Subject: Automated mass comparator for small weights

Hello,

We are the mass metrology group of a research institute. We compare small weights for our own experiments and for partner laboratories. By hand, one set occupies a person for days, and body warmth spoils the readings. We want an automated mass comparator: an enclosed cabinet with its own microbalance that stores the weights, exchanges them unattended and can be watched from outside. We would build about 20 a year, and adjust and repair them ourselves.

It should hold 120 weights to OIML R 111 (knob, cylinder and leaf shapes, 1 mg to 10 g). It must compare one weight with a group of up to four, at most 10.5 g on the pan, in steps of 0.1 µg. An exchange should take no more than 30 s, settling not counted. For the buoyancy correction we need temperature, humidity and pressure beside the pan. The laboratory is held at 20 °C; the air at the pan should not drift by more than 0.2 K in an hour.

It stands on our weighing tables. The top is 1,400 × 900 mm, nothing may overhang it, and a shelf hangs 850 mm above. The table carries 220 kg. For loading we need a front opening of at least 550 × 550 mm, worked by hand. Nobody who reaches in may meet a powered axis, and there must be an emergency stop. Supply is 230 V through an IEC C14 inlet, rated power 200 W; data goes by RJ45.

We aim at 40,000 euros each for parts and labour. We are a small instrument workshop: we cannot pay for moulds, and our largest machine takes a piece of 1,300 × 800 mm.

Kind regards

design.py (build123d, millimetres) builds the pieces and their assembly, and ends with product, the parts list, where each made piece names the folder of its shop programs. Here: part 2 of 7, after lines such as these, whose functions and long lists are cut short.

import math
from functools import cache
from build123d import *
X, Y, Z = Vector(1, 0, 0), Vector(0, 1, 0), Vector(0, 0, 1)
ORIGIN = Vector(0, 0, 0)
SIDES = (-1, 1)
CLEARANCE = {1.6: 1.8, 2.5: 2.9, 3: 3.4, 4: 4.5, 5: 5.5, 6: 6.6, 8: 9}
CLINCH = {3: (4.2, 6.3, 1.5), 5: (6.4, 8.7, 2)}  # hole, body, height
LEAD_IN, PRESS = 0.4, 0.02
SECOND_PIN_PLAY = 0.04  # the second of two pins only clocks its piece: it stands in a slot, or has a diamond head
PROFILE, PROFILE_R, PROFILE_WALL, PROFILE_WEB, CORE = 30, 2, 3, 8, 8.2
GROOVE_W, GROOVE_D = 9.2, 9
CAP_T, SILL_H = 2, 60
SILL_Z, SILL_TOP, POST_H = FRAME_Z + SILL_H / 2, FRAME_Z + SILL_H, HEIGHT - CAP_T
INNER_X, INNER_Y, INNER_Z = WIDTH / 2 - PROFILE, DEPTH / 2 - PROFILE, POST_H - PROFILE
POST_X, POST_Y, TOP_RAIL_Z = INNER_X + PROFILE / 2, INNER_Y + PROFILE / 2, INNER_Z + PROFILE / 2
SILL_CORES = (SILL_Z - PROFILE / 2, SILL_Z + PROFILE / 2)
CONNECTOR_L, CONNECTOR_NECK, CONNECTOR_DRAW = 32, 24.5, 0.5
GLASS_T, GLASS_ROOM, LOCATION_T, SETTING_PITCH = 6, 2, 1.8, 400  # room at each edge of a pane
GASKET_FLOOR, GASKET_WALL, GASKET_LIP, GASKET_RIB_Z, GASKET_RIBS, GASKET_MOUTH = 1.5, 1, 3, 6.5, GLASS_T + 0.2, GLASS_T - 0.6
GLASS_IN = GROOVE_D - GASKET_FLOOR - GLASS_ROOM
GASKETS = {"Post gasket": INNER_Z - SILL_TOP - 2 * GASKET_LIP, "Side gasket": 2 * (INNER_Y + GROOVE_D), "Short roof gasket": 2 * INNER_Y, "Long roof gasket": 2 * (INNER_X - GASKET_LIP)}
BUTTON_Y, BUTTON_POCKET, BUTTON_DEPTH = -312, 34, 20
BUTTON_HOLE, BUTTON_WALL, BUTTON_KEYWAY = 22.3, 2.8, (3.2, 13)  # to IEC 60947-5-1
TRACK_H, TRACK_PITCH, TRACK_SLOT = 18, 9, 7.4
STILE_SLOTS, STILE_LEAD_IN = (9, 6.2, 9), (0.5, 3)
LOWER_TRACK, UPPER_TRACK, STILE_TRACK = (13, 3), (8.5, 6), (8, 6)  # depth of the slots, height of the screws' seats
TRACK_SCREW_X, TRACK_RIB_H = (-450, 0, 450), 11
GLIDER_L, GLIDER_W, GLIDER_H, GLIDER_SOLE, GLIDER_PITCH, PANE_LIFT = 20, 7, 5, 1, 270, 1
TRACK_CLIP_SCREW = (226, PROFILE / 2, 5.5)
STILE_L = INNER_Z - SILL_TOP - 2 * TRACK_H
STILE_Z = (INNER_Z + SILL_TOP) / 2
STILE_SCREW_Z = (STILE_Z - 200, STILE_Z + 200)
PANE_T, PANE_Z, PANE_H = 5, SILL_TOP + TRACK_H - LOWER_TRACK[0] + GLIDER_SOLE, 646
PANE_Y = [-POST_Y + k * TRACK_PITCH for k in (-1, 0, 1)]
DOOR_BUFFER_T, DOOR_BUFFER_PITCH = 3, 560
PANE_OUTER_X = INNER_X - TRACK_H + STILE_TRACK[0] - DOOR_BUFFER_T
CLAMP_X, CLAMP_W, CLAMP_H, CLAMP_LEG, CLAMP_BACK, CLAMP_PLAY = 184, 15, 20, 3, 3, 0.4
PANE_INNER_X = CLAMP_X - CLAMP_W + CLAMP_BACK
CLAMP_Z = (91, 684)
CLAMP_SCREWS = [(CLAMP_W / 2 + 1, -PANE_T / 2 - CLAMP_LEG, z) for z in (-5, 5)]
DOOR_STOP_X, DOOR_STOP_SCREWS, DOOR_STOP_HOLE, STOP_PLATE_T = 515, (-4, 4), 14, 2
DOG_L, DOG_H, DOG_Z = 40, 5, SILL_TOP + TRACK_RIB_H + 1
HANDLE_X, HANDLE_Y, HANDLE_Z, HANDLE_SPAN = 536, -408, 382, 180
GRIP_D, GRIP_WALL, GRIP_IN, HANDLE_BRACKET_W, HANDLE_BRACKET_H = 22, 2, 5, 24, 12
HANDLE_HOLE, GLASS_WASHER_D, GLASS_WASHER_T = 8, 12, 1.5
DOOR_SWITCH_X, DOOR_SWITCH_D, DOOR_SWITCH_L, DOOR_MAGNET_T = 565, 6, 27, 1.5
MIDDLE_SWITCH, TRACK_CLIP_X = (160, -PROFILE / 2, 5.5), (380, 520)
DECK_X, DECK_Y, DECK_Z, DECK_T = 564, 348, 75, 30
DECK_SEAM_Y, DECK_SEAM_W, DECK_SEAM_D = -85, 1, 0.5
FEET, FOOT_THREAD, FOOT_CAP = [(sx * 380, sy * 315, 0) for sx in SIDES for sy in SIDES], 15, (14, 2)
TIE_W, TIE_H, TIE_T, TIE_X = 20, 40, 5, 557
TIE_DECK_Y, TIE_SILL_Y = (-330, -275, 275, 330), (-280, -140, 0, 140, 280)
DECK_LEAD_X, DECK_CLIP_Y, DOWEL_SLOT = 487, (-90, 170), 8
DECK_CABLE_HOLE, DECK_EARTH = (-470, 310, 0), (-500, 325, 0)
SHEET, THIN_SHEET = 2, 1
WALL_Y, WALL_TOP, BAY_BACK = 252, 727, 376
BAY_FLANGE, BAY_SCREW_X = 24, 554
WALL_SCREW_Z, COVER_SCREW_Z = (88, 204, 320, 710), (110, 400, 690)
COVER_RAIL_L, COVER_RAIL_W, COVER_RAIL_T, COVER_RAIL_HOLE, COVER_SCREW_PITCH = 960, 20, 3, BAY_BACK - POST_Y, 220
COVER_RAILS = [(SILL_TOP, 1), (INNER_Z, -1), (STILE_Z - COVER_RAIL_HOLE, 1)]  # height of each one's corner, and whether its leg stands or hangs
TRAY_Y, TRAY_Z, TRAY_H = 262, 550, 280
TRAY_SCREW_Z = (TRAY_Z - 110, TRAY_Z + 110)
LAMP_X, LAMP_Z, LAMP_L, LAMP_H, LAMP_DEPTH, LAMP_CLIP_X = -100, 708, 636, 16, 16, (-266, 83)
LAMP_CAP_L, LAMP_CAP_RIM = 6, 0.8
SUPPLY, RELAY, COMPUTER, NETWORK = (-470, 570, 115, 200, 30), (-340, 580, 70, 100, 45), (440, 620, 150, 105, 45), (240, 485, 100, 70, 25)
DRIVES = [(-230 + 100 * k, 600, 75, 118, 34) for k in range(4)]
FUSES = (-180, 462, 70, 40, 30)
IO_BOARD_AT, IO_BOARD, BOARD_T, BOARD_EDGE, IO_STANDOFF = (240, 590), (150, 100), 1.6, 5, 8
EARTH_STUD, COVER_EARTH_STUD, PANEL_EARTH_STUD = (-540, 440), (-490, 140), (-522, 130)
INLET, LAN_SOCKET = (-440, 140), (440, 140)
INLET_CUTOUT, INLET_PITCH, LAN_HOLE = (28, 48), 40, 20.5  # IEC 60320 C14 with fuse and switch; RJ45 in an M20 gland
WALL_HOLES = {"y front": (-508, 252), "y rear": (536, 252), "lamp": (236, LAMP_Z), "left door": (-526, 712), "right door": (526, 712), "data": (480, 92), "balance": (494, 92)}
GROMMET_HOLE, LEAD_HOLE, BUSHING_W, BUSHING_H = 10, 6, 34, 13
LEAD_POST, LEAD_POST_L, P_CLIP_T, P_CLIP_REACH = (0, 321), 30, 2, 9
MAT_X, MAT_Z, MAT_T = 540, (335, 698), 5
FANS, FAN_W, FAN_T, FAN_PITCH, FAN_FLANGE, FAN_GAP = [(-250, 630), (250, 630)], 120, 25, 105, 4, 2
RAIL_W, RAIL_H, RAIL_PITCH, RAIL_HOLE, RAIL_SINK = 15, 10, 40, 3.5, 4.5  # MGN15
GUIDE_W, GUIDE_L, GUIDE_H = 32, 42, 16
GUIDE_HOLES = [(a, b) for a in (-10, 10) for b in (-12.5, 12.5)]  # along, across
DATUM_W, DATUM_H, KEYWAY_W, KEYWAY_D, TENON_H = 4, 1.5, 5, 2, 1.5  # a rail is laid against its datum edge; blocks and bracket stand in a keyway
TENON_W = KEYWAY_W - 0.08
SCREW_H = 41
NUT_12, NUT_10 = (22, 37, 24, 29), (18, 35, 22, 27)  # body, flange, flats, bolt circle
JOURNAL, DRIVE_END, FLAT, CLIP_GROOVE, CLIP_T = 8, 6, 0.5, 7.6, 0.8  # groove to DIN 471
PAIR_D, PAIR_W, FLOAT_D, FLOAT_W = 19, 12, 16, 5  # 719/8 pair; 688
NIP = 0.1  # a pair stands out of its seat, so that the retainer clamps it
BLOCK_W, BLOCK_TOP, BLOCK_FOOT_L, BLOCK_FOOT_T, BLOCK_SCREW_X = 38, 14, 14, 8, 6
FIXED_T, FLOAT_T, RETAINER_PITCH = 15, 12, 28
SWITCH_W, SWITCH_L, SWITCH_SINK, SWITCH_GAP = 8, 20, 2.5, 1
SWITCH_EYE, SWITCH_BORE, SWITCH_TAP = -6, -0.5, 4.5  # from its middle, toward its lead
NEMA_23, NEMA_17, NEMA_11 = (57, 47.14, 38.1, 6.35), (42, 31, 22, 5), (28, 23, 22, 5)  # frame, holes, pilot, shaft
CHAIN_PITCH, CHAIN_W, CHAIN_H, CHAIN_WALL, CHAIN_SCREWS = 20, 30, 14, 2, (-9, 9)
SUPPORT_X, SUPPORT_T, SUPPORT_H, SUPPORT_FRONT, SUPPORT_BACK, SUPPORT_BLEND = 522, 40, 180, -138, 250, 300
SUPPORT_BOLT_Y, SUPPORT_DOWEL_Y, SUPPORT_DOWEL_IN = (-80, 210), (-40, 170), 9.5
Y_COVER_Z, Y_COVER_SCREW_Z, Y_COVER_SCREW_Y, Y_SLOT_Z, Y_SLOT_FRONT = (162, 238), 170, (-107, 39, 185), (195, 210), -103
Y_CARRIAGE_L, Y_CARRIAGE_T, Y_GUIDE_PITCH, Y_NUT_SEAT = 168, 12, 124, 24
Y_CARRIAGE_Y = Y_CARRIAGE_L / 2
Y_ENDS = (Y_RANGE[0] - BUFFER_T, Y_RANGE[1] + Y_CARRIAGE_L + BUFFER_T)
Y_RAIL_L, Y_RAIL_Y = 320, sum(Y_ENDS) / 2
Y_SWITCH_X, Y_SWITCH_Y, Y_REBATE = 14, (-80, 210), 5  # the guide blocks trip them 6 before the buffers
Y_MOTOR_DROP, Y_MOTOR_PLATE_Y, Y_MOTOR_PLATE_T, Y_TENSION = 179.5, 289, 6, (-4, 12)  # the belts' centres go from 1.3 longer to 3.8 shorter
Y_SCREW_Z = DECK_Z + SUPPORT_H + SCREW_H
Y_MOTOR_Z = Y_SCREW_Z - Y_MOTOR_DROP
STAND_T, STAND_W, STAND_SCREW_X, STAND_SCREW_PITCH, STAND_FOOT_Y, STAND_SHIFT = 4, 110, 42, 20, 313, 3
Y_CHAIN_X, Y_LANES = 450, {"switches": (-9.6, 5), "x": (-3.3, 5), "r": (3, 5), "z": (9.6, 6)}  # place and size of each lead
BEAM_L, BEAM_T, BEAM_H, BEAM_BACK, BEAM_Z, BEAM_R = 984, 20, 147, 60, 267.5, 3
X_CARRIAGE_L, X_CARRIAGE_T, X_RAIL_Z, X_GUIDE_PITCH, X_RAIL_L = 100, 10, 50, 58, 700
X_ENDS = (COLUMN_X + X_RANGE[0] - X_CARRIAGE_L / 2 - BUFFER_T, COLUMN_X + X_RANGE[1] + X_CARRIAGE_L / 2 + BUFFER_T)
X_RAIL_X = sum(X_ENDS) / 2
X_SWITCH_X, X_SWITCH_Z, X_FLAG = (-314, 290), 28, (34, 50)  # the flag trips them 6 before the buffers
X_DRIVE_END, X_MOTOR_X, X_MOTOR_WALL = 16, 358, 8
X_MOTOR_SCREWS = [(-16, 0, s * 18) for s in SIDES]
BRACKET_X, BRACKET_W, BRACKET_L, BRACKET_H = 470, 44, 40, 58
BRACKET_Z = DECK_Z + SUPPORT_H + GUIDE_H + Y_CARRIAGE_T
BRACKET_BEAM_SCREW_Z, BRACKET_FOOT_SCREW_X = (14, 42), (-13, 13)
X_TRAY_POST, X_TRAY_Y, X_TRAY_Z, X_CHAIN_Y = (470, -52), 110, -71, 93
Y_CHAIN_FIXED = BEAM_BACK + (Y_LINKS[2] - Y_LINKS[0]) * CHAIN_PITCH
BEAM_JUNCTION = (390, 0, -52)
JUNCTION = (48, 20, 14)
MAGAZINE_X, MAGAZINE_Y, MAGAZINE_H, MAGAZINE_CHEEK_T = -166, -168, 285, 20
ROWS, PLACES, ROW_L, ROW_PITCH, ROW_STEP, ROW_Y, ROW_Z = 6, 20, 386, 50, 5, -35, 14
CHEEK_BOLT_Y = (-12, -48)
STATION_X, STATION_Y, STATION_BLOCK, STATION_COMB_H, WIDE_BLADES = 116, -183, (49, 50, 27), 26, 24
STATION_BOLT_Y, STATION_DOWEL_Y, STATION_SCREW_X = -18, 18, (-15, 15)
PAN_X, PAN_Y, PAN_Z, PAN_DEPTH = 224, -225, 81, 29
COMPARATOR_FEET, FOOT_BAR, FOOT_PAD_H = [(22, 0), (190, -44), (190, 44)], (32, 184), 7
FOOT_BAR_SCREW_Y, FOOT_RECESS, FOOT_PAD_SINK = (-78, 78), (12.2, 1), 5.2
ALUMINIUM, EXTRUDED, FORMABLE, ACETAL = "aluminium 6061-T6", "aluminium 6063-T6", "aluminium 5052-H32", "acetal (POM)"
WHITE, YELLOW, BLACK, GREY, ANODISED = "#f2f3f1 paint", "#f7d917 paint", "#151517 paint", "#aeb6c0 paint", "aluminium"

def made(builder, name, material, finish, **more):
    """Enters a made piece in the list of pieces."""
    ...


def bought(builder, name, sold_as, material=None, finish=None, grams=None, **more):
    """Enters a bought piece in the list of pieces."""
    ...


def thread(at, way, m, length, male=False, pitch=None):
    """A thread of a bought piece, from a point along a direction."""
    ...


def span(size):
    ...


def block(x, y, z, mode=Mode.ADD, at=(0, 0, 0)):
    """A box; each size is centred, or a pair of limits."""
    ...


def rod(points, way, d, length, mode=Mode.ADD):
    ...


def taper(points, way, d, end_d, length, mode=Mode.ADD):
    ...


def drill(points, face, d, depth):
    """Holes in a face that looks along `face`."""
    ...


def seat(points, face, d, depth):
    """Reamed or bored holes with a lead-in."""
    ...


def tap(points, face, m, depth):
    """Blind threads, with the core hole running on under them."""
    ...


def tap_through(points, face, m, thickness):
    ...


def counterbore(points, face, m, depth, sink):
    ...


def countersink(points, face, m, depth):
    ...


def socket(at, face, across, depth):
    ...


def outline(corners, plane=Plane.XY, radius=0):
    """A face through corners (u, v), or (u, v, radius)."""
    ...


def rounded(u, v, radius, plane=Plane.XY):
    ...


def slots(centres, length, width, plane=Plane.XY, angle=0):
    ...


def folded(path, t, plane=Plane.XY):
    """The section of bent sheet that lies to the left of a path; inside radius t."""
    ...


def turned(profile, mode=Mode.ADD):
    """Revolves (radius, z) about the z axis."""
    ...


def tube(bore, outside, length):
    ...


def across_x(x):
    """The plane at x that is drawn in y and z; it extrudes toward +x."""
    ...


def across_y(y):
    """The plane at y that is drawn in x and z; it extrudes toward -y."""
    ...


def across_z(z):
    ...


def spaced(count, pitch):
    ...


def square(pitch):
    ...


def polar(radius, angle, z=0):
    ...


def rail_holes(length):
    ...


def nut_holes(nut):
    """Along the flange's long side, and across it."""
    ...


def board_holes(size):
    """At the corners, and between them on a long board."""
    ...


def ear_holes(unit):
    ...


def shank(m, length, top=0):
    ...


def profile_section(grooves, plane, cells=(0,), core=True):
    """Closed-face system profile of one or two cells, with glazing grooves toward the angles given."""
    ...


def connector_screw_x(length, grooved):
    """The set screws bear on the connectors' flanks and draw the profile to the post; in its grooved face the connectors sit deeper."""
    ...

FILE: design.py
@cache
def make_connector():
    with BuildPart() as bolt:
        shank(5, 7)
        turned([(0, 0), (4, 0), (4, CONNECTOR_NECK - 3), (3, CONNECTOR_NECK - 2), (3, CONNECTOR_NECK + 2), (4, CONNECTOR_NECK + 3), (4, CONNECTOR_L - 0.8), (3.2, CONNECTOR_L), (0, CONNECTOR_L)])
        socket((0, 0, CONNECTOR_L), Z, 4, 3)
    return bought(bolt, "Connector", "profile connector bolt 8 x 32, M5", "steel", "zinc steel", threads=[thread(ORIGIN, -Z, 5, 7, True)])


@cache
def make_top_rail(long):
    """Along x; the roof's groove looks toward +y."""
    length = 2 * (INNER_X if long else INNER_Y)
    with BuildPart() as rail:
        extrude(profile_section([0] if long else [0, 270], across_x(-length / 2)), length)
        tap_through([(x, 0, PROFILE / 2) for x in connector_screw_x(length, not long)], Z, 4, PROFILE / 2)
        if long:
            tap([(x, 0, -PROFILE / 2) for x in TRACK_SCREW_X], -Z, 3, 7)
    return made(rail, "Long top rail" if long else "Side top rail", EXTRUDED, ANODISED)


@cache
def make_sill(name):
    """Along x, from its middle; +y is the inside. The long sills have their groove below."""
    long = name == "Long sill"
    length, cells = 2 * (INNER_X if long else INNER_Y), [z - SILL_Z for z in SILL_CORES]
    along = 1 if name == "Right sill" else -1
    with BuildPart() as sill:
        extrude(profile_section([270 if long else 90], across_x(-length / 2), cells), length)
        tap_through([(x, PROFILE / 2, z) for x in connector_screw_x(length, not long) for z in cells], Y, 4, PROFILE / 2)
        if long:
            tap([(x, 0, SILL_H / 2) for x in (*TRACK_SCREW_X, -DECK_EARTH[0])], Z, 3, 7)
        else:
            button = (along * BUTTON_Y, PROFILE / 2, 0)
            tap_through([(y, PROFILE / 2, cells[1]) for y in TIE_SILL_Y], Y, 5, PROFILE / 2)
            drill([button], Y, BUTTON_HOLE, PROFILE)
            block(BUTTON_KEYWAY[0], (-PROFILE, 0), (0, BUTTON_KEYWAY[1]), Mode.SUBTRACT, at=button)
            drill([button], Y, BUTTON_POCKET, PROFILE - BUTTON_WALL)  # for the button's body, its ring nut and the tube key
    return made(sill, name, EXTRUDED, ANODISED)


@cache
def make_gasket(name):
    """Along x, bonded to the groove's floor. The pane slides in between two ribs without squeezing them; two free lips, bent aside by 0.3, seal on it."""
    out, inside, top, rib, mouth, length = GROOVE_W / 2, GROOVE_W / 2 - GASKET_WALL, GROOVE_D + GASKET_LIP, GASKET_RIBS / 2, GASKET_MOUTH / 2, GASKETS[name]
    side = [(out, 0), (out, GROOVE_D), (mouth + GASKET_WALL, top), (mouth, top), (inside, GROOVE_D),
            (inside, GASKET_RIB_Z + 1), (rib, GASKET_RIB_Z + 0.4), (rib, GASKET_RIB_Z - 0.4), (inside, GASKET_RIB_Z - 1), (inside, GASKET_FLOOR)]
    with BuildPart() as gasket:
        extrude(outline(side + [(-u, v) for u, v in reversed(side)], across_x(-length / 2)), length)
    return made(gasket, name, "rubber EPDM", "black rubber")


@cache
def make_glazing_block(name, thickness):
    """Picked from a set of 0.5 to 4 to suit the pane. A side pane stands on two setting blocks; location blocks keep each pane in the middle of its frame"""
    with BuildPart() as part:
        block(50, GLASS_T - 1, (0, thickness))
    return bought(part, name, f"glazing block 50 x {GLASS_T - 1} x {thickness}", "PVC", "black plastic")


@cache
def make_side_glass():
    with BuildPart() as glass:
        block(GLASS_T, 2 * (INNER_Y + GLASS_IN), (SILL_TOP - GLASS_IN, INNER_Z + GLASS_IN))
    return bought(glass, "Side glass", "toughened glass 711 x 677 x 6", "glass", "clear")


@cache
def make_roof_glass():
    with BuildPart() as glass:
        block(2 * (INNER_X + GLASS_IN), 2 * (INNER_Y + GLASS_IN), GLASS_T)
        chamfer(glass.edges().filter_by(Axis.Z), 2 * GLASS_IN + 1)
    return bought(glass, "Roof glass", "toughened glass 1151 x 711 x 6, corners cut off", "glass", "clear")


@cache
def make_roof_seal():
    with BuildPart() as seal:
        block(2 * INNER_X - 8, 10, (0, TOP_RAIL_Z - GLASS_T / 2 - WALL_TOP))
    return bought(seal, "Roof seal", "self-adhesive foam strip 10 x 19, squeezed to 13", "foam", "black rubber")


@cache
def make_foam_strip(name, length, width, height):
    """Along x, as it is squeezed"""
    with BuildPart() as seal:
        block(length, width, (0, height))
    return bought(seal, name, f"self-adhesive foam strip {width} x {1.5 * height:g}, squeezed to {height:g}", "foam", "#aeb6c0 plastic")


def button_barrel():
    """What lies behind the sill's outer face: the thread with its key, and the contacts inside it."""
    rod([ORIGIN], -Z, 22, 12)
    rod([ORIGIN], -Z, 20, BUTTON_DEPTH)
    rod([(0, 11, 0)], -Z, BUTTON_KEYWAY[0] - 0.6, 2)


STOP_BUTTON_UNIT = "one-piece emergency stop button 22 mm, 20 deep behind the panel, two NC contacts 24 V 2 A"
RESET_BUTTON_UNIT = "one-piece flush push button 22 mm, one NO contact 24 V 1 A"


@cache
def make_stop_button_body():
    with BuildPart() as body:
        extrude(rounded(56, 36, 2), 3)
        turned([(0, 3), (17, 3), (16, 15), (0, 15)])
        rod([polar(16.5, 20 * k + 10, 8) for k in range(18)], Z, 2, 7, Mode.SUBTRACT)  # the collar's flutes
        button_barrel()
        drill([(0, 0, 15)], Z, 12.2, 14)
    return bought(body, "Stop button body", STOP_BUTTON_UNIT, "PA6", "#f2c418 plastic", 35, threads=[thread(ORIGIN, -Z, 22, 12, True, 1.5)])


@cache
def make_stop_button_head():
    with BuildPart() as head:
        turned([(0, 5), (6, 5), (6, 15), (16.3, 15), (16.3, 12), (17.3, 12), (17.3, 28), (19, 28), (19, 36, 2), (12, 38.5), (0, 39)])
        turned([(6, 15), (16.3, 15), (16.3, 19), (6, 19)], Mode.SUBTRACT)
        rod([polar(19.3, 20 * k, 28) for k in range(18)], Z, 2.4, 10, Mode.SUBTRACT)
    return bought(head, "Stop button head", STOP_BUTTON_UNIT, "PA6", "#c4222a plastic", 12)


@cache
def make_stop_button_nut():
    with BuildPart() as nut:
        tube(22, 28, 6)
        for size in ((28, 3), (3, 28)):
            block(*size, (4, 6), Mode.SUBTRACT)
    return bought(nut, "Stop button nut", "slotted ring nut M22 x 1.5 for a tube key", "PA6", "black plastic", threads=[thread(ORIGIN, Z, 22, 6, pitch=1.5)])


@cache
def make_reset_button_body():
    """After a stop or an open door, the drives get their power back only when this is pressed"""
    with BuildPart() as body:
        taper([ORIGIN], Z, 28, 25, 2)
        button_barrel()
        drill([(0, 0, 2)], Z, 17.2, 8)
    return bought(body, "Reset button body", RESET_BUTTON_UNIT, "stainless steel", "stainless steel", 22, threads=[thread(ORIGIN, -Z, 22, 12, True, 1.5)])


@cache
def make_reset_button_head():
    with BuildPart() as head:
        rod([(0, 0, 2)], -Z, 17, 6)
    return bought(head, "Reset button head", RESET_BUTTON_UNIT, "PA6", "#2c6fb7 plastic", 2)


# ---------------------------------------------------------------- doors

def track(length, screws, widths, depth, seat_z):
    """Along x, its back on z = 0; the screws sit under the middle slot."""
    block(length, PROFILE, (0, TRACK_H))
    for y, width in zip(spaced(3, TRACK_PITCH), widths):
        block(length, width, (-depth, 0), Mode.SUBTRACT, at=(0, y, TRACK_H))
    counterbore([(x, 0, TRACK_H) for x in screws], Z, 3, TRACK_H, TRACK_H - seat_z)


@cache
def make_door_track(upper):
    """Only the panes' gliders touch the slots. They stand 6 deep in the lower track; the upper one leaves 3 over the door magnet, for a pane's tolerance of 2."""
    with BuildPart() as part:
        track(2 * INNER_X, TRACK_SCREW_X, [TRACK_SLOT] * 3, *(UPPER_TRACK if upper else LOWER_TRACK))
        if upper:
            drill([TRACK_CLIP_SCREW], Y, CLEARANCE[3], PROFILE)
            drill([MIDDLE_SWITCH], -Y, DOOR_SWITCH_D + 0.1, DOOR_SWITCH_L - 0.5)
        else:
            block(2 * INNER_X, 2 * TRACK_PITCH, (TRACK_RIB_H, TRACK_H), Mode.SUBTRACT)  # the dogs run over its inner ribs
    return made(part, "Upper door track" if upper else "Lower door track", EXTRUDED, BLACK)


@cache
def make_pane_glider(name, height):
    """From its sole. Two on each running edge keep the glass 1 clear of the track on both sides, which takes up its bow.
    The upper ones are bonded on in a gauge, so that the door can lift by 1 whatever the pane's height"""
    with BuildPart() as glider:
        extrude(rounded(GLIDER_L, GLIDER_W, 0.5), height)
        block(GLIDER_L, PANE_T + 0.2, (GLIDER_SOLE, height), Mode.SUBTRACT)
    return bought(glider, name, f"nylon edge glider {GLIDER_L} x {GLIDER_W} x {height} for {PANE_T} mm glass", "PA6", "black plastic")


@cache
def make_door_buffer():
    with BuildPart() as buffer:
        block(30, PANE_T, (0, DOOR_BUFFER_T))
    return bought(buffer, "Door buffer", f"self-adhesive rubber buffer 30 x {PANE_T} x {DOOR_BUFFER_T}", "rubber", "black rubber")


@cache
def make_door_stile():
    """Its outer slots take a pane's edge that bows by 2 either way, and are flared at their mouths."""
    half, (flare, lead) = STILE_SLOTS[0] / 2, STILE_LEAD_IN
    mouth = [(-half, TRACK_H - lead), (half, TRACK_H - lead), (half + flare, TRACK_H), (-half - flare, TRACK_H)]
    with BuildPart() as part:
        track(STILE_L, [z - STILE_Z for z in STILE_SCREW_Z], STILE_SLOTS, *STILE_TRACK)
        for s in SIDES:
            extrude(outline([(s * TRACK_PITCH + y, z) for y, z in mouth], across_x(-STILE_L / 2)), STILE_L, mode=Mode.SUBTRACT)
        drill([(0, PROFILE / 2, INNER_X - DOOR_SWITCH_X)], Y, DOOR_SWITCH_D + 0.1, DOOR_SWITCH_L - 0.5)  # for the door switch
    return made(part, "Door stile", EXTRUDED, BLACK)


@cache
def make_outer_pane():
    """As the right door; the left one is turned round. Its holes keep the sizes and distances of EN 12150-1."""
    with BuildPart() as pane:
        block((PANE_INNER_X, PANE_OUTER_X), PANE_T, (0, PANE_H))
        drill([(DOOR_STOP_X + CLAMP_W / 2, PANE_T / 2, CLAMP_Z[1] - PANE_Z)], Y, DOOR_STOP_HOLE, PANE_T)
        drill([(HANDLE_X, PANE_T / 2, HANDLE_Z - PANE_Z + z) for z in spaced(2, HANDLE_SPAN)], Y, HANDLE_HOLE, PANE_T)
    return bought(pane, "Outer pane", f"toughened glass {PANE_OUTER_X - PANE_INNER_X:g} x {PANE_H} x {PANE_T}, three holes", "glass", "clear")


@cache
def make_middle_pane():
    width = 2 * (CLAMP_X + CLAMP_W - CLAMP_BACK)
    with BuildPart() as pane:
        block(width, PANE_T, (0, PANE_H))
    return bought(pane, "Middle pane", f"toughened glass {width} x {PANE_H} x {PANE_T}", "glass", "clear")


@cache
def make_pane_clamp():
    """Bonded and screwed on to a pane's edge, it takes the next pane along; the glass lies toward +x."""
    with BuildPart() as clamp:
        extrude(rounded((0, CLAMP_W), CLAMP_H, 2, across_y(0)), PANE_T / 2 + CLAMP_LEG, both=True)
        block((CLAMP_BACK, CLAMP_W), (-PANE_T / 2 - CLAMP_PLAY, PANE_T / 2), CLAMP_H, Mode.SUBTRACT)
        tap_through(CLAMP_SCREWS, -Y, 2.5, CLAMP_LEG)
    return made(clamp, "Pane clamp", ALUMINIUM, BLACK)


@cache
def make_glass_screw():
    with BuildPart() as screw:
        shank(2.5, CLAMP_LEG)
        socket(ORIGIN, Z, 1.3, 1.2)
    return bought(screw, "Glass screw", "set screw M2.5 x 3 with a nylon tip", "stainless steel", "stainless steel", threads=[thread(ORIGIN, -Z, 2.5, CLAMP_LEG, True)])


@cache
def make_door_stop():
    """The middle pane's clamp runs against it; its spigot passes the knock to the glass and keeps the screws off it."""
    with BuildPart() as stop:
        extrude(rounded(CLAMP_W, CLAMP_H, 2, across_y(0)), CLAMP_LEG)
        rod([ORIGIN], Y, DOOR_STOP_HOLE - 0.2, PANE_T)
        tap_through([(0, PANE_T, z) for z in DOOR_STOP_SCREWS], Y, 3, PANE_T + CLAMP_LEG)
    return made(stop, "Door stop", ACETAL, "black plastic")


@cache
def make_stop_plate():
    with BuildPart() as plate:
        extrude(rounded(CLAMP_W, CLAMP_H, 2), STOP_PLATE_T)
        drill([(0, y, 0) for y in DOOR_STOP_SCREWS], -Z, CLEARANCE[3], STOP_PLATE_T)
    return made(plate, "Stop plate", ACETAL, "black plastic")


@cache
def make_door_dog():
    """Inside the lower track, a pair of these meets together with the door stop, so that the middle pane is pushed at top and bottom"""
    with BuildPart() as dog:
        block(DOG_L, DOG_H, (0, CLAMP_LEG))
    return bought(dog, "Door dog", f"glazing block {DOG_L} x {DOG_H} x {CLAMP_LEG}", "PVC", "black plastic")


@cache
def make_door_magnet():
    with BuildPart() as magnet:
        block((0, DOOR_MAGNET_T), PANE_T - 0.4, 24)
    return bought(magnet, "Door magnet", "coded magnet strip for a door switch, self-adhesive", "steel", "nickel")


@cache
def make_door_switch():
    with BuildPart() as switch:
        rod([(0, 0, 0.5)], -Z, DOOR_SWITCH_D, DOOR_SWITCH_L)
    return bought(switch, "Door switch", "reed safety switch 6 x 27, two channels, 24 V 0.2 A", "PA6", "black plastic", 2)


@cache
def make_pane_shoe():
    with BuildPart() as shoe:
        extrude(rounded(10, 24, 1.5), CLAMP_LEG)
        drill([(0, y, 0) for y in spaced(2, 12)], -Z, 3, CLAMP_LEG)
    return made(shoe, "Pane shoe", FORMABLE, ANODISED)


@cache
def make_glass_bush():
    """With the washer on the other face it keeps the handle's metal off the glass, and has 1 of play in its hole"""
    with BuildPart() as bush:
        tube(4.2, GLASS_WASHER_D, GLASS_WASHER_T)
        tube(4.2, HANDLE_HOLE - 2, 0.5 - PANE_T)
    return bought(bush, "Glass bush", "nylon shoulder washer for M4", "PA6", "black plastic")


@cache
def make_glass_washer():
    with BuildPart() as washer:
        tube(4.2, GLASS_WASHER_D, GLASS_WASHER_T)
    return bought(washer, "Glass washer", "nylon washer for M4", "PA6", "black plastic")


def handle_reach(side):
    return PANE_Y[1 + side] - PANE_T / 2 - GLASS_WASHER_T - HANDLE_Y


@cache
def make_handle_bracket(side):
    """From the grip's axis; the glass lies toward +y."""
    reach = handle_reach(side)
    with BuildPart() as bracket:
        with BuildSketch(across_z(-HANDLE_BRACKET_H / 2)):
            Circle(HANDLE_BRACKET_W / 2)
            Rectangle(HANDLE_BRACKET_W, reach, align=(Align.CENTER, Align.MIN))
        extrude(amount=HANDLE_BRACKET_H)
        drill([(0, 0, HANDLE_BRACKET_H / 2)], Z, GRIP_D + 0.1, GRIP_IN)
        tap([(0, reach, 0)], Y, 4, 9)
    return made(bracket, "Left handle bracket" if side < 0 else "Right handle bracket", ALUMINIUM, BLACK)


@cache
def make_grip():
    length = HANDLE_SPAN - HANDLE_BRACKET_H + 2 * GRIP_IN
    with BuildPart() as grip:
        rod([(0, 0, -length / 2)], Z, GRIP_D, length)
        drill([(0, 0, length / 2)], Z, GRIP_D - 2 * GRIP_WALL, length)
    return made(grip, "Grip", EXTRUDED, YELLOW)


# ---------------------------------------------------------------- deck and rear bay

def underside(points):
    return [(x, y, -DECK_T) for x, y in points]


SUPPORT_BOLTS = underside((s * SUPPORT_X, y) for s in SIDES for y in SUPPORT_BOLT_Y)
SUPPORT_DOWELS = [(s * SUPPORT_X, y, 0) for s in SIDES for y in SUPPORT_DOWEL_Y]
MAGAZINE_BOLTS = underside((MAGAZINE_X + s * (ROW_L + MAGAZINE_CHEEK_T) / 2, MAGAZINE_Y + y) for s in SIDES for y in CHEEK_BOLT_Y)
MAGAZINE_DOWELS = [(MAGAZINE_X + s * (ROW_L + MAGAZINE_CHEEK_T) / 2, MAGAZINE_Y + sum(CHEEK_BOLT_Y) / 2, 0) for s in SIDES]
TIE_SCREWS = [(s * TIE_X, y, 0) for s in SIDES for y in TIE_DECK_Y]
STAND_BOLTS = [(s * STAND_SCREW_X, STAND_FOOT_Y, 0) for s in SIDES]
DECK_DOWELS = [*SUPPORT_DOWELS, MAGAZINE_DOWELS[0], (STATION_X, STATION_Y + STATION_DOWEL_Y, 0)]


@cache
def make_deck():
    """From the middle of its top face."""
    with BuildPart() as deck:
        extrude(rounded(2 * DECK_X, 2 * DECK_Y, PROFILE_R), -DECK_T)
        for s in SIDES:
            block((s * (INNER_X - TIE_W - 0.5), s * DECK_X), 2 * DECK_Y, (-TIE_T, 0), Mode.SUBTRACT)  # for the ties
        block(2 * DECK_X, DECK_SEAM_W, (-DECK_SEAM_D, 0), Mode.SUBTRACT, at=(0, DECK_SEAM_Y, 0))
        extrude(slots([MAGAZINE_DOWELS[1][:2]], DOWEL_SLOT, 5.02), -8, mode=Mode.SUBTRACT)  # leaves the magazine's length free
        tap_through(FEET, Z, 12, DECK_T)
        drill(FEET, Z, *FOOT_CAP)
        tap([(x, y, -TIE_T) for x, y, _ in TIE_SCREWS], Z, 5, 13)
        tap(STAND_BOLTS, Z, 6, 13)
        counterbore(SUPPORT_BOLTS, -Z, 8, DECK_T, 9)
        counterbore(MAGAZINE_BOLTS, -Z, 6, DECK_T, 7)
        tap([(Y_CHAIN_X + x, Y_CHAIN_FIXED - CHAIN_PITCH / 2, 0) for x in CHAIN_SCREWS], Z, 3, 7)
        seat(DECK_DOWELS, Z, 5 - PRESS, 8)
        tap([(STATION_X, STATION_Y + STATION_BOLT_Y, 0), DECK_EARTH], Z, 4, 10)
        tap([(PAN_X + COMPARATOR_FEET[1][0], PAN_Y + y, 0) for y in FOOT_BAR_SCREW_Y] + [(PAN_X + COMPARATOR_FEET[0][0], PAN_Y, 0)], Z, 4, 10)
        drill([DECK_CABLE_HOLE], Z, 10, DECK_T)
    return made(deck, "Deck", ALUMINIUM, WHITE)


@cache
def make_levelling_foot():
    """Turned from above with a key through the deck, at the front by the doors and at the back in the bay; a set screw on its end locks it"""
    top = DECK_Z - DECK_T + FOOT_THREAD
    with BuildPart() as foot:
        turned([(0, 0), (25, 0), (25, 6), (10, 16), (6, 16), (6, top), (0, top)])
        socket((0, 0, top), Z, 6, 6)
    return bought(foot, "Levelling foot", "swivel levelling foot 50, M12 x 40, hexagon socket in its end", "stainless steel", "stainless steel", threads=[thread((0, 0, top), -Z, 12, 40, True)])


@cache
def make_flush_cap(name, d, h):
    with BuildPart() as cap:
        rod([ORIGIN], -Z, d + 0.3, h)
    return bought(cap, name, f"flush rubber cover cap {d}", "rubber", "#f2f3f1 plastic")

@cache
def make_deck_tie():
    """An angle along the whole side, flush with the deck; from its top outer edge. It shuts the gap to the sill and makes deck and cabinet one,
    which is levelled on the feet and lifted by straps under the sills"""
    with BuildPart() as tie:
        extrude(outline([(0, 0), (-TIE_W, 0), (-TIE_W, -TIE_T), (-TIE_T, -TIE_T), (-TIE_T, -TIE_H), (0, -TIE_H)], across_y(0)), DECK_Y, both=True)
        countersink([(TIE_X - INNER_X, y, 0) for y in TIE_DECK_Y], Z, 5, TIE_T)
        countersink([(-TIE_T, y, SILL_CORES[1] - DECK_Z) for y in TIE_SILL_Y], -X, 5, TIE_T)
    return made(tie, "Deck tie", EXTRUDED, WHITE)


WALL_SCREWS = [(s * BAY_SCREW_X, z) for s in SIDES for z in WALL_SCREW_Z]
COVER_SCREWS = [(s * BAY_SCREW_X, z) for s in SIDES for z in COVER_SCREW_Z]
COVER_RAIL_X = spaced(4, COVER_SCREW_PITCH)
COVER_RAIL_FEET = [(x, COVER_RAIL_HOLE, COVER_RAIL_T) for x in TRACK_SCREW_X]
COVER_RAIL_SCREWS = [(x, z + way * COVER_RAIL_HOLE) for z, way in COVER_RAILS for x in COVER_RAIL_X]
FAN_SCREWS = [(x + a, z + b) for x, z in FANS for a, b in square(FAN_PITCH)]


def on_y(points, y):
    return [(x, y, z) for x, z in points]


@cache
def make_rear_panel():
    """From its face; its top is bent back over the bay."""
    half, bottom = INNER_X - 1, DECK_Z + 0.5
    with BuildPart() as panel:
        extrude(folded([(BAY_BACK - COVER_RAIL_W - WALL_Y - 1, WALL_TOP), (0, WALL_TOP), (0, bottom)], SHEET, across_x(-half)), 2 * half)
        drill(on_y([*WALL_SCREWS, LEAD_POST], 0), -Y, CLEARANCE[5], SHEET)
        drill(on_y([(s * SUPPORT_X, Y_SCREW_Z) for s in SIDES], 0), -Y, 10, SHEET)
        drill(on_y(WALL_HOLES.values(), 0), -Y, LEAD_HOLE, SHEET)
        drill(on_y([(x, LAMP_Z) for x in LAMP_CLIP_X], 0), -Y, CLINCH[3][0], SHEET)
        drill(on_y([PANEL_EARTH_STUD], 0), -Y, 4, SHEET)
        extrude(rounded([Y_CHAIN_X + x for x in span(BUSHING_W)], (bottom - 5, DECK_Z + BUSHING_H), 2, across_y(SHEET)), SHEET, mode=Mode.SUBTRACT)
    return made(panel, "Rear panel", FORMABLE, GREY)


@cache
def make_insulating_mat():
    """Between the controls and the weighing room's wall"""
    with BuildPart() as mat:
        block(2 * MAT_X, (0, MAT_T), MAT_Z)
    return bought(mat, "Insulating mat", f"self-adhesive insulating foam {MAT_T} mm, flame-retardant", "foam", "black rubber")


@cache
def make_cable_bushing():
    """Grips the Y chain's leads in the rear panel's notch"""
    half = BUSHING_W / 2
    with BuildPart() as bushing:
        extrude(outline([(-half, 0), (half, 0), (half, BUSHING_H, 2), (-half, BUSHING_H, 2)], across_y(SHEET)), SHEET)
        for y in ((-1.5, 0), (SHEET, SHEET + 1.5)):
            block(BUSHING_W + 4, y, (0, BUSHING_H + 2))
        for x, d in Y_LANES.values():
            drill([(x, -1.5, CHAIN_H / 2)], -Y, d, SHEET + 3)
    return bought(bushing, "Cable bushing", "split cable entry for four leads, 34 x 13", "rubber", "black rubber")


@cache
def make_bay_side(side):
    """A channel, from the outside of its web at the rear panel"""
    depth, front = BAY_BACK - WALL_Y - SHEET, WALL_Y + SHEET
    path = [(-side * BAY_FLANGE, 0), (0, 0), (0, depth), (-side * BAY_FLANGE, depth)]
    x = side * (BAY_SCREW_X - INNER_X)
    with BuildPart() as channel:
        extrude(folded(path[::side], SHEET, across_z(DECK_Z + 1)), WALL_TOP - DECK_Z - 6)
        drill([(x, 0, z) for z in WALL_SCREW_Z], -Y, CLINCH[5][0], SHEET)
        drill([(x, depth, z) for z in COVER_SCREW_Z], Y, CLINCH[5][0], SHEET)
        drill([(0, POST_Y - front, z) for z in STILE_SCREW_Z], X * side, CLEARANCE[3], SHEET)
        drill([(x, 0, z) for z in TRAY_SCREW_Z], -Y, CLINCH[3][0], SHEET)
        drill([(x, depth, z) for z in TRAY_SCREW_Z], Y, 8, SHEET)  # lets the key through
    return made(channel, "Left bay side" if side < 0 else "Right bay side", FORMABLE, GREY)


CONTROL_SCREWS = [p for unit in (SUPPLY, FUSES, RELAY, COMPUTER, NETWORK, *DRIVES) for p in ear_holes(unit)]
TRAY_SCREWS = [(s * BAY_SCREW_X, z) for s in SIDES for z in TRAY_SCREW_Z]
INLET_SCREWS = [(INLET[0] + x, INLET[1]) for x in spaced(2, INLET_PITCH)]
IO_BOARD_SCREWS = [(IO_BOARD_AT[0] + a, IO_BOARD_AT[1] + b) for a, b in board_holes(IO_BOARD)]


@cache
def make_control_tray():
    """From the middle of its front face"""
    half, h = INNER_X - 3 * SHEET, TRAY_H / 2
    local = lambda points: [(x, 0, z - TRAY_Z) for x, z in points]
    with BuildPart() as tray:
        extrude(folded([(12, h), (0, h), (0, -h), (12, -h)], SHEET, across_x(-half)), 2 * half)
        drill(local(CONTROL_SCREWS + IO_BOARD_SCREWS), -Y, CLINCH[3][0], SHEET)
        drill(local([EARTH_STUD]), -Y, 4, SHEET)
        drill(local(TRAY_SCREWS), -Y, CLEARANCE[3], SHEET)
    return made(tray, "Control tray", FORMABLE, ANODISED)


@cache
def make_rear_cover():
    """From its inner face; it is screwed down along all four edges and has a rib across its middle.
    Air enters below and two fans draw it out above: 30 l/s carry 60 W off at 1.7 K. They stand still while the comparator settles and reads"""
    with BuildPart() as cover:
        extrude(rounded(2 * INNER_X - 2, (SILL_TOP + 1, WALL_TOP), 2, across_y(SHEET)), SHEET)
        drill(on_y(COVER_SCREWS + COVER_RAIL_SCREWS, 0), -Y, CLEARANCE[5], SHEET)
        extrude(slots([(x, 130) for x in spaced(60, 12)], 60, 5, across_y(SHEET), 90), SHEET, mode=Mode.SUBTRACT)
        for u in spaced(13, 8):
            extrude(slots([(x + u, z) for x, z in FANS], 2 * round(math.sqrt((FAN_W / 2 - 4) ** 2 - u ** 2)), 5, across_y(SHEET), 90), SHEET, mode=Mode.SUBTRACT)
        drill(on_y(FAN_SCREWS, 0), -Y, CLEARANCE[4], SHEET)
        extrude(rounded([INLET[0] + u for u in span(INLET_CUTOUT[0])], [INLET[1] + v for v in span(INLET_CUTOUT[1])], 2, across_y(SHEET)), SHEET, mode=Mode.SUBTRACT)
        drill(on_y(INLET_SCREWS, 0), -Y, CLINCH[3][0], SHEET)
        drill(on_y([LAN_SOCKET], 0), -Y, LAN_HOLE, SHEET)
        drill(on_y([COVER_EARTH_STUD], 0), -Y, 4, SHEET)
    return made(cover, "Rear cover", FORMABLE, GREY)


@cache
def make_cover_rail():
    """An angle along x, from its corner; the rear cover lies on y = 0. One stands on the sill, one hangs from the top rail, and one is the cover's rib"""
    w, t = COVER_RAIL_W, COVER_RAIL_T
    with BuildPart() as rail:
        extrude(outline([(0, 0), (w, 0), (w, t), (t, t), (t, w), (0, w)], across_x(-COVER_RAIL_L / 2)), COVER_RAIL_L)
        drill(COVER_RAIL_FEET, Z, CLEARANCE[3], t)
        drill([(x, 0, COVER_RAIL_HOLE) for x in COVER_RAIL_X], -Y, CLINCH[5][0], t)
    return made(rail, "Cover rail", EXTRUDED, ANODISED)


@cache
def make_fan():
    """Two flanges, ring, struts and hub"""
    with BuildPart() as fan:
        rod([ORIGIN], Z, FAN_W - 1, FAN_T)
        for z in (0, FAN_T - FAN_FLANGE):
            extrude(rounded(FAN_W, FAN_W, 6, across_z(z)), FAN_FLANGE)
        drill([ORIGIN], -Z, FAN_W - 4, FAN_T)
        drill([(a, b, 0) for a, b in square(FAN_PITCH)], -Z, CLEARANCE[4], FAN_T)
        rod([ORIGIN], Z, 40, FAN_T - 2)
        for size in ((FAN_W - 2, 4), (4, FAN_W - 2)):
            block(*size, (0, 3))
    return bought(fan, "Fan", f"quiet fan {FAN_W} x {FAN_T}, 24 V 2 W, 90 m3/h", "PBT", "black plastic", 140)


@cache
def make_fan_mount():
    """From the cover's inner face. One barb is pulled through the cover and one through the fan's flange; the collar between them keeps the fan off the sheet"""
    neck, barb, collar, tip, flange = CLEARANCE[4] / 2, 2.8, 4, 4, FAN_GAP + FAN_FLANGE
    with BuildPart() as mount:
        turned([(0, -SHEET - tip), (1.5, -SHEET - tip), (barb, -SHEET), (neck, -SHEET), (neck, 0), (collar, 0),
                (collar, FAN_GAP), (neck, FAN_GAP), (neck, flange), (barb, flange), (1.5, flange + tip), (0, flange + tip)])
    return bought(mount, "Fan mount", "silicone anti-vibration fan mount for 4.5 holes", "silicone rubber", "black rubber")


@cache
def make_shaft_seal():
    """Shuts the rear panel round a Y screw's drive end"""
    with BuildPart() as seal:
        tube(DRIVE_END + 0.1, 18, 3)
    return bought(seal, "Shaft seal", f"self-adhesive felt ring {DRIVE_END} x 18 x 3", "felt", "grey plastic")


@cache
def make_control(name, sold_as, size, grams, finish):
    """A boxed unit on z = 0, with two ears, ribs, and a terminal strip along its -y side"""
    w, h, depth = size
    with BuildPart() as unit:
        block(w, h, (0, depth))
        block(w + 20, h, (0, 2))
        block(w - 10, (-h / 2 - 10, -h / 2), (8, 22))
        for x in spaced(int(w / 12), 10):
            block((x - 1.5, x + 1.5), h - 30, (depth - 2, depth), Mode.SUBTRACT)
        drill([(x, y, 2) for x, y in ear_holes((0, 0, *size))], Z, CLEARANCE[3], 2)
    return bought(unit, name, sold_as, "aluminium", finish, grams)


def make_power_supply():
    return make_control("Power supply", "power supply 100-240 V AC to 24 V 8.8 A 200 W", SUPPLY[2:], 660, ANODISED)


def make_safety_relay():
    return make_control("Safety relay", "safety relay, two channels, monitored manual reset, 24 V 2 W, three contacts 8 A", RELAY[2:], 220, YELLOW)


def make_fuse_block():
    return make_control("Fuse block", "fuse block 24 V, four ways: 6.3 A, 2 A, 2 A and 0.5 A", FUSES[2:], 70, "grey plastic")


def make_computer():
    return make_control("Computer", "fanless box PC 24 V 15 W", COMPUTER[2:], 800, "#3a3d42 paint")


def make_network_switch():
    return make_control("Network switch", "Ethernet switch, five ports, 24 V 2 W", NETWORK[2:], 180, "#2c4f7c paint")


def make_stepper_drive():
    return make_control("Stepper drive", "closed-loop stepper drive 24 V 4 A with brake output, RS-485", DRIVES[0][2:], 280, "#26282c paint")


def board(size):
    block(*size, (0, BOARD_T))
    drill([(x, y, BOARD_T) for x, y in board_holes(size)], Z, 3.2, BOARD_T)


@cache
def make_io_board():
    """Reads the switches, drives the lamp and talks to the four drives"""
    with BuildPart() as part:
        board(IO_BOARD)
    return made(part, "IO board", "FR4", "green plastic")


@cache
def make_mains_inlet():
    with BuildPart() as inlet:
        extrude(rounded(INLET_PITCH + 10, INLET_CUTOUT[1] + 8, 4), 3)
        extrude(rounded(INLET_CUTOUT[0] - 0.4, INLET_CUTOUT[1] - 0.4, 2), -50)
        extrude(outline([(-12, -20), (12, -20), (12, -9), (7, -4), (-7, -4), (-12, -9)], across_z(3)), -16, mode=Mode.SUBTRACT)
        block(20, (8, 20), (3, 4))  # switch
        drill([(x, 0, 3) for x in spaced(2, INLET_PITCH)], Z, CLEARANCE[3], 3)
    return bought(inlet, "Mains inlet", "IEC 60320 C14 inlet 250 V 4 A with switch, fuse and filter", "PA6", "black plastic", 90)


@cache
def make_lan_socket():
    with BuildPart() as part:
        turned([(0, 3), (13, 3), (13, 0), (10, 0), (10, -22), (0, -22)])
        block(12, 8, (-10, 3), Mode.SUBTRACT)
    return bought(part, "LAN socket", "RJ45 panel coupler M20", "PA6", "black plastic", 12, threads=[thread(ORIGIN, -Z, 20, 12, True, 1.5)])


@cache
def make_lan_nut():
    with BuildPart() as nut:
        with BuildSketch():
            RegularPolygon(12, 6, major_radius=False)
            Circle(10, mode=Mode.SUBTRACT)
        extrude(amount=4)
    return bought(nut, "LAN nut", "gland lock nut M20 x 1.5", "PA6", "black plastic", threads=[thread(ORIGIN, Z, 20, 4, pitch=1.5)])


@cache
def make_lamp():
    """With a cap on each end."""
    section = lambda rim: [(0, -LAMP_H / 2 - rim), (0, LAMP_H / 2 + rim), (-LAMP_DEPTH - rim, LAMP_H / 2 + rim, 3 + rim), (-LAMP_DEPTH - rim, -LAMP_H / 2 - rim, 3 + rim)]
    with BuildPart() as lamp:
        extrude(outline(section(0), across_x(-LAMP_L / 2)), LAMP_L)
        for s in SIDES:
            extrude(outline(section(LAMP_CAP_RIM), across_x(s * LAMP_L / 2)), -s * LAMP_CAP_L)
    return bought(lamp, "Lamp", "LED light bar 24 V 9 W", "PC", "#ffffff plastic", 170)


@cache
def make_lamp_clip():
    h = LAMP_H / 2
    with BuildPart() as clip:
        block(14, (-14, 0), 2 * h + 2)
        block(14, (-14, -4), 2 * h, Mode.SUBTRACT)
        drill([(0, -4, 0)], -Y, CLEARANCE[3], 4)
        drill([(0, -4, 0)], -Y, 6, 2)
    return bought(clip, "Lamp clip", "spring clip for a light bar", "stainless steel", "stainless steel")


# ---------------------------------------------------------------- bearing blocks, shared by Y and X

def block_screws(thickness):
    return [(s * BLOCK_SCREW_X, BLOCK_FOOT_T - SCREW_H, thickness + BLOCK_FOOT_L / 2 + 1) for s in SIDES]


def pillow_block(thickness):
    """From the screw's axis on the face toward the carriage; it stands on y = -SCREW_H."""
    foot = BLOCK_FOOT_T - SCREW_H
    end = thickness + BLOCK_FOOT_L
    extrude(outline([(-SCREW_H, 0), (BLOCK_TOP, 0), (BLOCK_TOP, thickness), (foot, thickness), (foot, end), (-SCREW_H, end)], across_x(-BLOCK_W / 2)), BLOCK_W)
    block(TENON_W, (-SCREW_H - TENON_H, -SCREW_H), (0, end))
    drill(block_screws(thickness), Y, CLEARANCE[4], BLOCK_FOOT_T)
    drill([ORIGIN], -Z, 14, thickness)


@cache
def make_fixed_block():
    with BuildPart() as part:
        pillow_block(FIXED_T)
        seat([(0, 0, FIXED_T)], Z, PAIR_D, PAIR_W - NIP)
        tap([(x, 0, FIXED_T) for x in spaced(2, RETAINER_PITCH)], Z, 3, 7)
    return made(part, "Fixed block", ALUMINIUM, ANODISED)


@cache
def make_floating_block():
    with BuildPart() as part:
        pillow_block(FLOAT_T)
        seat([(0, 0, FLOAT_T)], Z, FLOAT_D, 9)
    return made(part, "Floating block", ALUMINIUM, ANODISED)


@cache
def make_retainer():
    with BuildPart() as plate:
        extrude(rounded(36, 24, 8), SHEET)
        drill([(0, 0, SHEET)], Z, 16, SHEET)
        drill([(x, 0, SHEET) for x in spaced(2, RETAINER_PITCH)], Z, CLEARANCE[3], SHEET)
    return made(plate, "Retainer", "stainless steel 304", "stainless steel")


# ---------------------------------------------------------------- Y axis

Y_BLOCK_SCREWS = [(x, end + s * z, SUPPORT_H) for s, end, t in zip(SIDES, Y_ENDS, (FLOAT_T, FIXED_T)) for x, _, z in block_screws(t)]
Y_GUIDE_SCREWS = [(b, y + a, Y_CARRIAGE_T) for y in spaced(2, Y_GUIDE_PITCH) for a, b in GUIDE_HOLES]


@cache
def make_side_support():
    """Carries a Y rail and its screw under the cover. Seat, datum edge and keyways are milled in one set-up and stay bare."""
    half = SUPPORT_T / 2
    with BuildPart() as support:
        extrude(outline([(-118, 0), (SUPPORT_BACK, 0), (SUPPORT_BACK, SUPPORT_H), (SUPPORT_FRONT, SUPPORT_H), (SUPPORT_FRONT, 120, SUPPORT_BLEND)], across_x(-half)), SUPPORT_T)
        extrude(outline([(-72, 36), (196, 36), (196, 135), (-88, 135)], across_x(-half), 12), SUPPORT_T, mode=Mode.SUBTRACT)
        block((Y_SWITCH_X - SWITCH_W / 2, half), (SUPPORT_FRONT, SUPPORT_BACK), (SUPPORT_H - Y_REBATE, SUPPORT_H), Mode.SUBTRACT)  # for the switches and their leads
        block((-RAIL_W / 2 - DATUM_W, -RAIL_W / 2), Y_RAIL_L, (0, DATUM_H), at=(0, Y_RAIL_Y, SUPPORT_H))
        for end, face in zip((SUPPORT_FRONT, SUPPORT_BACK), Y_ENDS):
            extrude(slots([(0, end)], 2 * abs(end - face) + KEYWAY_W + 1, KEYWAY_W, across_z(SUPPORT_H), 90), -KEYWAY_D, mode=Mode.SUBTRACT)
        tap([(0, y, 0) for y in SUPPORT_BOLT_Y], -Z, 8, 17)
        seat([(0, SUPPORT_DOWEL_Y[0], 0)], -Z, 5, SUPPORT_DOWEL_IN)
        extrude(slots([(0, SUPPORT_DOWEL_Y[1])], DOWEL_SLOT, 5 + SECOND_PIN_PLAY, angle=90), SUPPORT_DOWEL_IN, mode=Mode.SUBTRACT)
        chamfer(support.edges(Select.LAST).group_by(Axis.Z)[0], LEAD_IN)
        tap([(0, Y_RAIL_Y + y, SUPPORT_H) for y in rail_holes(Y_RAIL_L)], Z, 3, 8)
        tap(Y_BLOCK_SCREWS, Z, 4, 10)
        tap([(Y_SWITCH_X, y + SWITCH_BORE, SUPPORT_H - Y_REBATE) for y in Y_SWITCH_Y], Z, 2.5, 6)
        for s in SIDES:
            tap([(s * half, y, Y_COVER_SCREW_Z) for y in Y_COVER_SCREW_Y], X * s, 3, 6)
    return made(support, "Side support", ALUMINIUM, WHITE)


@cache
def make_support_cover(side):
    half, (low, top) = SUPPORT_T / 2 + SHEET, Y_COVER_Z
    path = [(side * half, low), (side * half, top), (-side * half, top), (-side * half, Y_SLOT_Z[1])]
    with BuildPart() as cover:
        extrude(folded(path[::side], SHEET, across_y(SUPPORT_BACK)), SUPPORT_BACK - SUPPORT_FRONT)
        drill([(side * half, y, Y_COVER_SCREW_Z) for y in Y_COVER_SCREW_Y], X * side, CLEARANCE[3], SHEET)
    return made(cover, "Left support cover" if side < 0 else "Right support cover", FORMABLE, WHITE)


@cache
def make_cover_end():
    half, (low, top) = SUPPORT_T / 2 + SHEET, Y_COVER_Z
    with BuildPart() as end:
        extrude(outline([(-half, low), (half, low), (half, top, 2 * SHEET), (-half, top, 2 * SHEET)], across_y(0)), SHEET)
    return made(end, "Cover end", FORMABLE, WHITE)


@cache
def make_cover_strip():
    low, (slot, top) = Y_COVER_Z[0], Y_SLOT_Z
    front = SUPPORT_FRONT + 0.5
    with BuildPart() as strip:
        extrude(outline([(front, low), (SUPPORT_BACK, low), (SUPPORT_BACK, slot), (Y_SLOT_FRONT, slot, 1), (Y_SLOT_FRONT, top - 2, 1), (front, top - 2)], across_x(-SHEET / 2)), SHEET)
        drill([(SHEET / 2, y, Y_COVER_SCREW_Z) for y in Y_COVER_SCREW_Y], X, CLEARANCE[3], SHEET)
    return made(strip, "Cover strip", FORMABLE, WHITE)


Y_TONGUE_SCREWS = [(BRACKET_X - SUPPORT_X + x, 0, Y_CARRIAGE_T) for x in BRACKET_FOOT_SCREW_X]
Y_TONGUE_DOWEL = (BRACKET_X - SUPPORT_X, 0, Y_CARRIAGE_T)


@cache
def make_y_carriage():
    """From the middle of its underside, as on the right; the tongue passes through the cover's slot."""
    half, end, axis = BLOCK_W / 2, Y_CARRIAGE_L / 2, SCREW_H - GUIDE_H
    edge, tip = BEAM_L / 2 + 2 - SUPPORT_X, BRACKET_X - BRACKET_W / 2 - SUPPORT_X
    with BuildPart() as carriage:
        extrude(outline([(half, -end), (half, end), (edge, end), (edge, 18, 4.5), (tip, 18, 3), (tip, -18, 3), (edge, -18, 4.5), (edge, -end)]), Y_CARRIAGE_T)
        block(BLOCK_W, Y_NUT_SEAT, (Y_CARRIAGE_T, axis + BLOCK_TOP))
        seat([(0, -Y_NUT_SEAT / 2, axis)], -Y, NUT_12[0], Y_NUT_SEAT)
        tap([(a, -Y_NUT_SEAT / 2, axis + b) for a, b in nut_holes(NUT_12)], -Y, 3, 7)
        counterbore(Y_GUIDE_SCREWS, Z, 3, Y_CARRIAGE_T, 5.5)
        tap_through(Y_TONGUE_SCREWS, Z, 5, Y_CARRIAGE_T)
        seat([Y_TONGUE_DOWEL], Z, 4 - PRESS, 5.2)
    return made(carriage, "Y carriage", ALUMINIUM, ANODISED)


STAND_SCREWS = [(s * STAND_SCREW_X, Y_MOTOR_Z + sum(Y_TENSION) / 2 + z) for s in SIDES for z in spaced(2, STAND_SCREW_PITCH)]


@cache
def make_y_motor_plate():
    """From the motor's axis on its face toward the stand; it slides up to take the belts and down to tighten them"""
    face, length = across_y(Y_MOTOR_PLATE_T), STAND_SCREW_PITCH + Y_TENSION[1] - Y_TENSION[0] + CLEARANCE[5]
    with BuildPart() as plate:
        extrude(rounded(STAND_W, NEMA_23[0] + 1, 4, face), Y_MOTOR_PLATE_T)
        seat([(0, Y_MOTOR_PLATE_T, 0)], Y, NEMA_23[2], Y_MOTOR_PLATE_T)
        tap_through(on_y(square(NEMA_23[1]), 0), -Y, 4, Y_MOTOR_PLATE_T)
        extrude(slots([(s * STAND_SCREW_X, sum(Y_TENSION) / 2) for s in SIDES], length, CLEARANCE[5], face, 90), Y_MOTOR_PLATE_T, mode=Mode.SUBTRACT)
    return made(plate, "Y motor plate", ALUMINIUM, ANODISED)


@cache
def make_y_motor_stand():
    """Stands on the deck, and slides sideways to share the tension between the two belts"""
    front, top = Y_MOTOR_PLATE_Y - STAND_T, Y_MOTOR_Z + 26
    with BuildPart() as stand:
        extrude(folded([(front, top), (front, DECK_Z), (STAND_FOOT_Y + 22, DECK_Z)], STAND_T, across_x(-STAND_W / 2)), STAND_W)
        extrude(slots([(0, top)], 2 * (top - Y_MOTOR_Z - Y_TENSION[0]) + 30, 30, across_y(Y_MOTOR_PLATE_Y), 90), STAND_T, mode=Mode.SUBTRACT)  # for the pulley
        tap_through(on_y(STAND_SCREWS, front), -Y, 5, STAND_T)
        extrude(slots([p[:2] for p in STAND_BOLTS], CLEARANCE[6] + 2 * STAND_SHIFT, CLEARANCE[6], across_z(DECK_Z)), STAND_T, mode=Mode.SUBTRACT)
    return made(stand, "Y motor stand", "mild steel S235", "zinc steel")


# ---------------------------------------------------------------- X axis

X_BLOCK_SCREWS = [(end + s * z, 0, x) for s, end, t in zip(SIDES, X_ENDS, (FLOAT_T, FIXED_T)) for x, _, z in block_screws(t)]
X_RAIL_SCREWS = [(X_RAIL_X + x, 0, s * X_RAIL_Z) for x in rail_holes(X_RAIL_L) for s in SIDES]
X_GUIDE_SCREWS = [(x + a, X_CARRIAGE_T, s * X_RAIL_Z + b) for x in spaced(2, X_GUIDE_PITCH) for s in SIDES for a, b in GUIDE_HOLES]
JUNCTION_SCREWS = spaced(2, JUNCTION[0] - 7)
Y_CHAIN_BEAM_SCREWS = [(Y_CHAIN_X + x, -BEAM_T / 2, -BEAM_H / 2) for x in CHAIN_SCREWS]


@cache
def make_beam():
    """From the middle of its back, which carries the whole X axis. The back, its datum edges and its keyway are milled in one set-up and stay bare."""
    with BuildPart() as beam:
        extrude(rounded(BEAM_L, BEAM_H, 4, across_y(0)), BEAM_T)
        fillet(beam.faces().sort_by(Axis.Y)[0].edges(), BEAM_R)
        for s in SIDES:
            block(X_RAIL_L, (0, DATUM_H), (-DATUM_W, 0), at=(X_RAIL_X, 0, s * X_RAIL_Z - RAIL_W / 2))
        block(BEAM_L, (-KEYWAY_D, 0), KEYWAY_W, Mode.SUBTRACT)
        tap(X_RAIL_SCREWS, Y, 3, 8)
        tap(X_BLOCK_SCREWS + [Vector(X_MOTOR_X, 0, 0) + Vector(p) for p in X_MOTOR_SCREWS], Y, 4, 10)
        tap([(s * BRACKET_X, 0, BRACKET_Z - BEAM_Z + z) for s in SIDES for z in BRACKET_BEAM_SCREW_Z], Y, 6, 13)
        tap([(s * X_TRAY_POST[0], 0, X_TRAY_POST[1]) for s in SIDES], Y, 5, 10)
        tap([(x + SWITCH_BORE, 0, X_SWITCH_Z) for x in X_SWITCH_X], Y, 2.5, 6)
        tap([Vector(BEAM_JUNCTION) + X * x for x in JUNCTION_SCREWS], Y, 3, 7)
        tap(Y_CHAIN_BEAM_SCREWS, -Z, 3, 7)
    return made(beam, "Beam", ALUMINIUM, WHITE)


@cache
def make_beam_bracket():
    """From the lower edge of its face on the beam."""
    y = Y_CARRIAGE_Y - BEAM_BACK
    with BuildPart() as bracket:
        extrude(outline([(-BRACKET_W / 2, 0), (BRACKET_W / 2, 0), (BRACKET_W / 2, BRACKET_L, 5), (-BRACKET_W / 2, BRACKET_L, 5)]), BRACKET_H)
        counterbore([(0, BRACKET_L, z) for z in BRACKET_BEAM_SCREW_Z], Y, 6, BRACKET_L, BRACKET_L - 20)
        counterbore([(x, y, BRACKET_H) for x in BRACKET_FOOT_SCREW_X], Z, 5, BRACKET_H, BRACKET_H - 35)
        seat([(0, y, 0)], -Z, 4, 5.5)
    return made(bracket, "Beam bracket", ALUMINIUM, WHITE)
